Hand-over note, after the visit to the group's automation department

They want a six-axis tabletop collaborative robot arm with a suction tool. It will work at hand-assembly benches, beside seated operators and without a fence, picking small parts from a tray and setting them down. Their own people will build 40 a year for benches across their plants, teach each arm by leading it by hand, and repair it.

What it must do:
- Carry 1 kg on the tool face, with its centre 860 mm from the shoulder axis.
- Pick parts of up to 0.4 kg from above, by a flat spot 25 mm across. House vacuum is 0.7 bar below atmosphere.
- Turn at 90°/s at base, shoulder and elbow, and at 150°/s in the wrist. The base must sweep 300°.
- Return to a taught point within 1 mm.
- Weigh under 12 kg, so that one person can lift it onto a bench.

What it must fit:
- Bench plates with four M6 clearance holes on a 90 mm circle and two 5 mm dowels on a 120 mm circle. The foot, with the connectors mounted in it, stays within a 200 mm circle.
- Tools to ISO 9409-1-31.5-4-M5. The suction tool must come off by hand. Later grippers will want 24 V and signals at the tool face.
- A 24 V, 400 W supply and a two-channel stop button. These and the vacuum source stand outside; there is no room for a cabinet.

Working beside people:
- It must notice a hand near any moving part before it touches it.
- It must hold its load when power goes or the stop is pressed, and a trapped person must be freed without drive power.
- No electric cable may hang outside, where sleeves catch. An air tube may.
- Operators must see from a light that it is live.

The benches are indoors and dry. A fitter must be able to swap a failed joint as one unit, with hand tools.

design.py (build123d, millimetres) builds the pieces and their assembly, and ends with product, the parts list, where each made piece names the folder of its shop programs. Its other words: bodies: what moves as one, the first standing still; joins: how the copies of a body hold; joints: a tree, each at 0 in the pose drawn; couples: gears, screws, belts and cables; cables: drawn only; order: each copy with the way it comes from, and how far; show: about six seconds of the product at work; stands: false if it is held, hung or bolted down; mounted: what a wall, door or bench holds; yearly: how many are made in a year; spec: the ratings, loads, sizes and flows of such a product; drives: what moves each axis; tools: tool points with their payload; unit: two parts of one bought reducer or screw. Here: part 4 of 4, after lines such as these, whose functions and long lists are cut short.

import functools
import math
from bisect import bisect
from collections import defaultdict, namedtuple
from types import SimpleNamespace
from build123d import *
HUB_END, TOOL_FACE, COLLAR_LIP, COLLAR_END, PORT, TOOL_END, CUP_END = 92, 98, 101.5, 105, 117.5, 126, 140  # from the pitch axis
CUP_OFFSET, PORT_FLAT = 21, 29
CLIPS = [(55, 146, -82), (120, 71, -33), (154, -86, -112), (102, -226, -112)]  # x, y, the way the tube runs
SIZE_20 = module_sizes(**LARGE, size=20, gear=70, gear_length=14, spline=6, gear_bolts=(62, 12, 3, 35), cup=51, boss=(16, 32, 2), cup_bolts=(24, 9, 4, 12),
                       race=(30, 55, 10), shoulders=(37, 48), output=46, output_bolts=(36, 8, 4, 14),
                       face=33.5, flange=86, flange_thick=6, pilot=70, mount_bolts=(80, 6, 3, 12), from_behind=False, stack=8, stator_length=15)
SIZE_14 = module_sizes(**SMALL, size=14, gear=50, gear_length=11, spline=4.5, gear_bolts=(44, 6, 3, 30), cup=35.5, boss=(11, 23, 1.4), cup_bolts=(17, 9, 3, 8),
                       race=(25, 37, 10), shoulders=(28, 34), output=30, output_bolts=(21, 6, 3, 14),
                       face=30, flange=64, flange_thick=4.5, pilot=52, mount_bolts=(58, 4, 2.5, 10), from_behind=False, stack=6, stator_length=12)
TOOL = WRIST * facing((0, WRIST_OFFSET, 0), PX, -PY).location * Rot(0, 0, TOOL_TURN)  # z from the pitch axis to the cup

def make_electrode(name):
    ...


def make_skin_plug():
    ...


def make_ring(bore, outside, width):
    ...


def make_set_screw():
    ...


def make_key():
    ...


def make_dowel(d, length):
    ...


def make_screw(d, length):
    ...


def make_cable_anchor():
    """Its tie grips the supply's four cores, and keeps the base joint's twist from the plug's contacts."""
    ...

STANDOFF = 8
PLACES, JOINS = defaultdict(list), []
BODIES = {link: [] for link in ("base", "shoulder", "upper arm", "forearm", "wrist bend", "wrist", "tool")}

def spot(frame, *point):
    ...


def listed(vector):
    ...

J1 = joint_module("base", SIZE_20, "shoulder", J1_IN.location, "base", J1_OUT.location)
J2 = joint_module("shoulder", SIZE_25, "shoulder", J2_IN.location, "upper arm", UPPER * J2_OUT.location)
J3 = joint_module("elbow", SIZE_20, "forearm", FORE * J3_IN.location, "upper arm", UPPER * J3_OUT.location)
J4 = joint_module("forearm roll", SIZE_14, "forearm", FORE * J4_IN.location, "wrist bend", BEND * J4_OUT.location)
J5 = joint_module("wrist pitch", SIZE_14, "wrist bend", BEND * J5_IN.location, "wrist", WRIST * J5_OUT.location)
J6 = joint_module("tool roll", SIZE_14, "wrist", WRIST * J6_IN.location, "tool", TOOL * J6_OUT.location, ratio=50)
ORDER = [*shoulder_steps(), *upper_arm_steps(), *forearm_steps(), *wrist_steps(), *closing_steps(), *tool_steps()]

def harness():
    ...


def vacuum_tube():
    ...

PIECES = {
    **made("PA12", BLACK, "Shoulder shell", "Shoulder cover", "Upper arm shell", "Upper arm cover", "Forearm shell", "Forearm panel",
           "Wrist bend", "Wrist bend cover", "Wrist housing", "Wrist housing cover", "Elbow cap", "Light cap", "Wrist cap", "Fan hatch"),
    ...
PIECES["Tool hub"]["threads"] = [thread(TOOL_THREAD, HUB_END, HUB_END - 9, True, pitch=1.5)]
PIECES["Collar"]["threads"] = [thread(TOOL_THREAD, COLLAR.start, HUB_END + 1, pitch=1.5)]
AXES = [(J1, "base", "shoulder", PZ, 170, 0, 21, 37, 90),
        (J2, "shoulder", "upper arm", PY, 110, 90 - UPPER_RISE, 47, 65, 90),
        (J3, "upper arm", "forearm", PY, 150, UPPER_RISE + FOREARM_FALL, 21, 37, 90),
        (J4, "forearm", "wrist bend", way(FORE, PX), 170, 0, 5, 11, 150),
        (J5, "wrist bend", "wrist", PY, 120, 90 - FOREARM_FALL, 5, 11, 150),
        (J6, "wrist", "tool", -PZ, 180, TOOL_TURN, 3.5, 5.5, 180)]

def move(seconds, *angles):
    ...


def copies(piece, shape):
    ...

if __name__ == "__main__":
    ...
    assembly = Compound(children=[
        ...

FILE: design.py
        *copies("Cable anchor", make_cable_anchor()),  # Cable anchor
        *copies("Standoff M2.5", make_ring(2.5, 4.2, STANDOFF)),  # Standoff M2.5
        *copies("Standoff M3", make_ring(3, 4.2, STANDOFF)),  # Standoff M3
        *copies("Magnet", make_dowel(6, 3)),  # Magnet
        *copies("Key", make_key()),  # Key
        *copies("Set screw", make_set_screw()),  # Set screw
        *copies("Dowel 2.5", make_dowel(*SIZE_14.dowel)),  # Dowel 2.5
        *copies("Dowel 3", make_dowel(*SIZE_20.dowel)),  # Dowel 3
        *copies("Dowel 5", make_dowel(5, 10)),  # Dowel 5
        *copies("Shoulder front electrode", make_electrode("Shoulder front electrode")),  # Shoulder front electrode
        *copies("Shoulder rear electrode", make_electrode("Shoulder rear electrode")),  # Shoulder rear electrode
        *copies("Shoulder side electrode", make_electrode("Shoulder side electrode")),  # Shoulder side electrode
        *copies("Shoulder flank electrode", make_electrode("Shoulder flank electrode")),  # Shoulder flank electrode
        *copies("Upper arm inner root top electrode", make_electrode("Upper arm inner root top electrode")),  # Upper arm inner root top electrode
        *copies("Upper arm inner root bottom electrode", make_electrode("Upper arm inner root bottom electrode")),  # Upper arm inner root bottom electrode
        *copies("Upper arm inner elbow top electrode", make_electrode("Upper arm inner elbow top electrode")),  # Upper arm inner elbow top electrode
        *copies("Upper arm inner elbow bottom electrode", make_electrode("Upper arm inner elbow bottom electrode")),  # Upper arm inner elbow bottom electrode
        *copies("Upper arm outer root top electrode", make_electrode("Upper arm outer root top electrode")),  # Upper arm outer root top electrode
        *copies("Upper arm outer root bottom electrode", make_electrode("Upper arm outer root bottom electrode")),  # Upper arm outer root bottom electrode
        *copies("Upper arm outer elbow top electrode", make_electrode("Upper arm outer elbow top electrode")),  # Upper arm outer elbow top electrode
        *copies("Upper arm outer elbow bottom electrode", make_electrode("Upper arm outer elbow bottom electrode")),  # Upper arm outer elbow bottom electrode
        *copies("Forearm elbow electrode", make_electrode("Forearm elbow electrode")),  # Forearm elbow electrode
        *copies("Forearm top electrode", make_electrode("Forearm top electrode")),  # Forearm top electrode
        *copies("Forearm bottom electrode", make_electrode("Forearm bottom electrode")),  # Forearm bottom electrode
        *copies("Forearm inner electrode", make_electrode("Forearm inner electrode")),  # Forearm inner electrode
        *copies("Wrist bend top electrode", make_electrode("Wrist bend top electrode")),  # Wrist bend top electrode
        *copies("Wrist bend bottom electrode", make_electrode("Wrist bend bottom electrode")),  # Wrist bend bottom electrode
        *copies("Wrist front electrode", make_electrode("Wrist front electrode")),  # Wrist front electrode
        *copies("Wrist rear electrode", make_electrode("Wrist rear electrode")),  # Wrist rear electrode
        *copies("Skin plug", make_skin_plug()),  # Skin plug
        *copies("Screw M2.5x6", make_screw(2.5, 6)),  # Screw M2.5x6
        *copies("Screw M2.5x10", make_screw(2.5, 10)),  # Screw M2.5x10
        *copies("Screw M2.5x14", make_screw(2.5, 14)),  # Screw M2.5x14
        *copies("Screw M2.5x16", make_screw(2.5, 16)),  # Screw M2.5x16
        *copies("Screw M2.5x20", make_screw(2.5, 20)),  # Screw M2.5x20
        *copies("Screw M3x6", make_screw(3, 6)),  # Screw M3x6
        *copies("Screw M3x8", make_screw(3, 8)),  # Screw M3x8
        *copies("Screw M3x10", make_screw(3, 10)),  # Screw M3x10
        *copies("Screw M3x12", make_screw(3, 12)),  # Screw M3x12
        *copies("Screw M3x14", make_screw(3, 14)),  # Screw M3x14
        *copies("Screw M3x16", make_screw(3, 16)),  # Screw M3x16
        *copies("Screw M3x30", make_screw(3, 30)),  # Screw M3x30
        *copies("Screw M3x35", make_screw(3, 35)),  # Screw M3x35
        *copies("Screw M3x40", make_screw(3, 40)),  # Screw M3x40
        *copies("Screw M4x8", make_screw(4, 8)),  # Screw M4x8
        *copies("Screw M4x10", make_screw(4, 10)),  # Screw M4x10
        *copies("Screw M4x12", make_screw(4, 12)),  # Screw M4x12
        *copies("Screw M4x14", make_screw(4, 14)),  # Screw M4x14
        *copies("Screw M4x18", make_screw(4, 18)),  # Screw M4x18
        *copies("Screw M5x12", make_screw(5, 12)),  # Screw M5x12
        *copies("Tapping screw 2.2x6.5", make_screw(2.2, 6.5)),  # Tapping screw 2.2x6.5
        *copies("Tapping screw 2.9x9.5", make_screw(2.9, 9.5)),  # Tapping screw 2.9x9.5
        *copies("Tapping screw 2.9x19", make_screw(2.9, 19)),  # Tapping screw 2.9x19
    ])

product = {
    "name": "Tabletop collaborative robot arm",
    "yearly": 40,
    "pieces": PIECES,
    "bodies": BODIES,
    "joins": JOINS,
    "joints": [*({"name": j.name, "type": "hinge", "on": parent, "moves": child, "at": listed(j.at.position), "axis": listed(axis), "range": [-limit - pose, limit - pose]}
                 for j, parent, child, axis, limit, pose, *_ in AXES),
               *({"name": f"{j.name} rotor", "type": "hinge", "on": j.fixed, "moves": f"{j.name} rotor", "at": listed(j.at.position), "axis": listed(axis)}
                 for j, _, _, axis, *_ in AXES)],
    "couples": [{"follows": f"{j.name} rotor", "drive": j.name, "ratio": -j.ratio if j.fixed == parent else j.ratio, "between": j.mesh, "unit": True} for j, parent, *_ in AXES],
    "drives": [{"joint": j.name, "by": j.motor, "rated": rated, "peak": peak, "speed": speed, "brake": True} for j, *_, rated, peak, speed in AXES],
    # The flange is rated for 1 kg with its centre at the cup's lip. The 19 mm cup pulls 16 N: it lifts 0.5 kg, and holds 0.2 kg sideways.
    "tools": [{"on": "Tool flange-1", "at": listed(spot(TOOL, CUP_OFFSET, 0, CUP_END)), "payload_kg": 1}],
    # The 400 W supply, the two-channel stop button, the vacuum pump and its valve and vacuum switch stand outside
    # Three rails of 24 V come from the two plugs in the foot through J1 to the interconnect, each to a fuse of its own:
    #   motors, 14 A, to which the planner holds the sum of the drives. Channel 1 of the stop button opens it.
    #     It has the M12 plug and the Mega-Fit header to itself: two contacts and two single cores of 1.5 mm2 each way, 7 A on each.
    #     Branches: J1, J2 and J3 with the wrist, 8 A each on 0.82 mm2; from the J3 board through J4 and J5 to J6, 5 A on 0.52 mm2.
    #     Motor peaks are 9 A at J1 to J3 and 2.2 A at J4 to J6. Above 27.7 V the chopper burns 230 W; all six joints brake with 206 W.
    #     A slow 3 A fuse and the thermal cut-out beside the resistor lie in series with it.
    #   stop line, 1.3 A, on the M8 plug. Channel 2 opens it. It alone feeds the six brakes, and as RUN it gates each bridge's enable past the controllers,
    #     so that a falling arm cannot hold its own brakes open. Once lifted, a brake is held at a quarter of its power.
    #     A Zener diode closes each brake in some 20 ms; the gate waits 0.1 s, in which the shorted windings hold the arm.
    #   logic, 2 A, on the M8 plug, whose third contact returns these 3.3 A; it stays on. It feeds the fan, the light, the tool and the valve;
    #     the interconnect makes 5 V 2 A of it, each drive board 5 V and 3.3 V. Each contact of that plug has a single core of 0.34 mm2 to the Micro-Fit header.
    # While the release button is held, the logic rail feeds the brakes, which the drives lift for 10 ms at a time, so that the tool sinks by steps of 5 mm at most.
    # The bridges stay off. In a power cut a 24 V pack on the logic plug does the same.
    # The grey bundle (logic, brakes, RUN, CAN and the tool's RS-485) goes to J1, and from board to board through J2 to J6. Its last plug ends CAN with 120 ohm.
    # Each motor and each brake has a lead to its own drive board, and both encoders are chips on that board. A test pulse finds the rotor's sector.
    # The sensing boards hang on the interconnect and on the boards of J2 to J6, the light on J3's; each electrode has a 1 mm coax. Other such sockets stay free.
    # The fan's plug is reached through the shoulder's face, and is drawn out with the fan.
    # The socket in the foot has 24 V, ground, the valve's output and the vacuum switch's input.
    # In a joint all wires are loose, fine-stranded and insulated with PTFE. A module is threaded and tested on the bench, and its leads stay with it;
    # those of J2 and J3 meet at in-line plugs in the elbow's hub. Only the contacts of the supply's leads are pushed into their plug on the arm.
    "cables": [*harness(), vacuum_tube()],
    "order": ORDER,
    "show": [{"light": True, "seconds": 0.3}, move(0.9, 0, 8.6, -1.7, 0, -6.9, 0), move(0.7, 0, -4, 0, 0, 4, 0), move(1.5, -15, -20, 25, 35, -118, -50),
             move(1.3, -35, -4, 0, 0, 4, -30), move(0.7, -35, 8.6, -1.7, 0, -6.9, -30), move(0.5, -35, 0, 0, 0, 0, -30), move(0.8, 0, 0, 0, 0, 0, 0)],
    "stands": False,
    "mounted": ["Foot-1", *(f"Tube clip-{k + 1}" for k in range(len(CLIPS)))],  # four M6 and two dowels through the bench; the clips stick to it
    "spec": {"grams": 8900, "volts": 24, "watts": 400,
             "flows": [{"of": "air", "bar": -0.7, "in": listed(spot(TOOL, CUP_OFFSET, 0, TOOL_END + 2)), "out": listed(spot(TOOL, PORT_FLAT + 1, 0, PORT)), "bore": 2}],
             "mates": [["Foot-1", "PCD 90"], ["Tool flange-1", "PCD 31.5"]]},
}
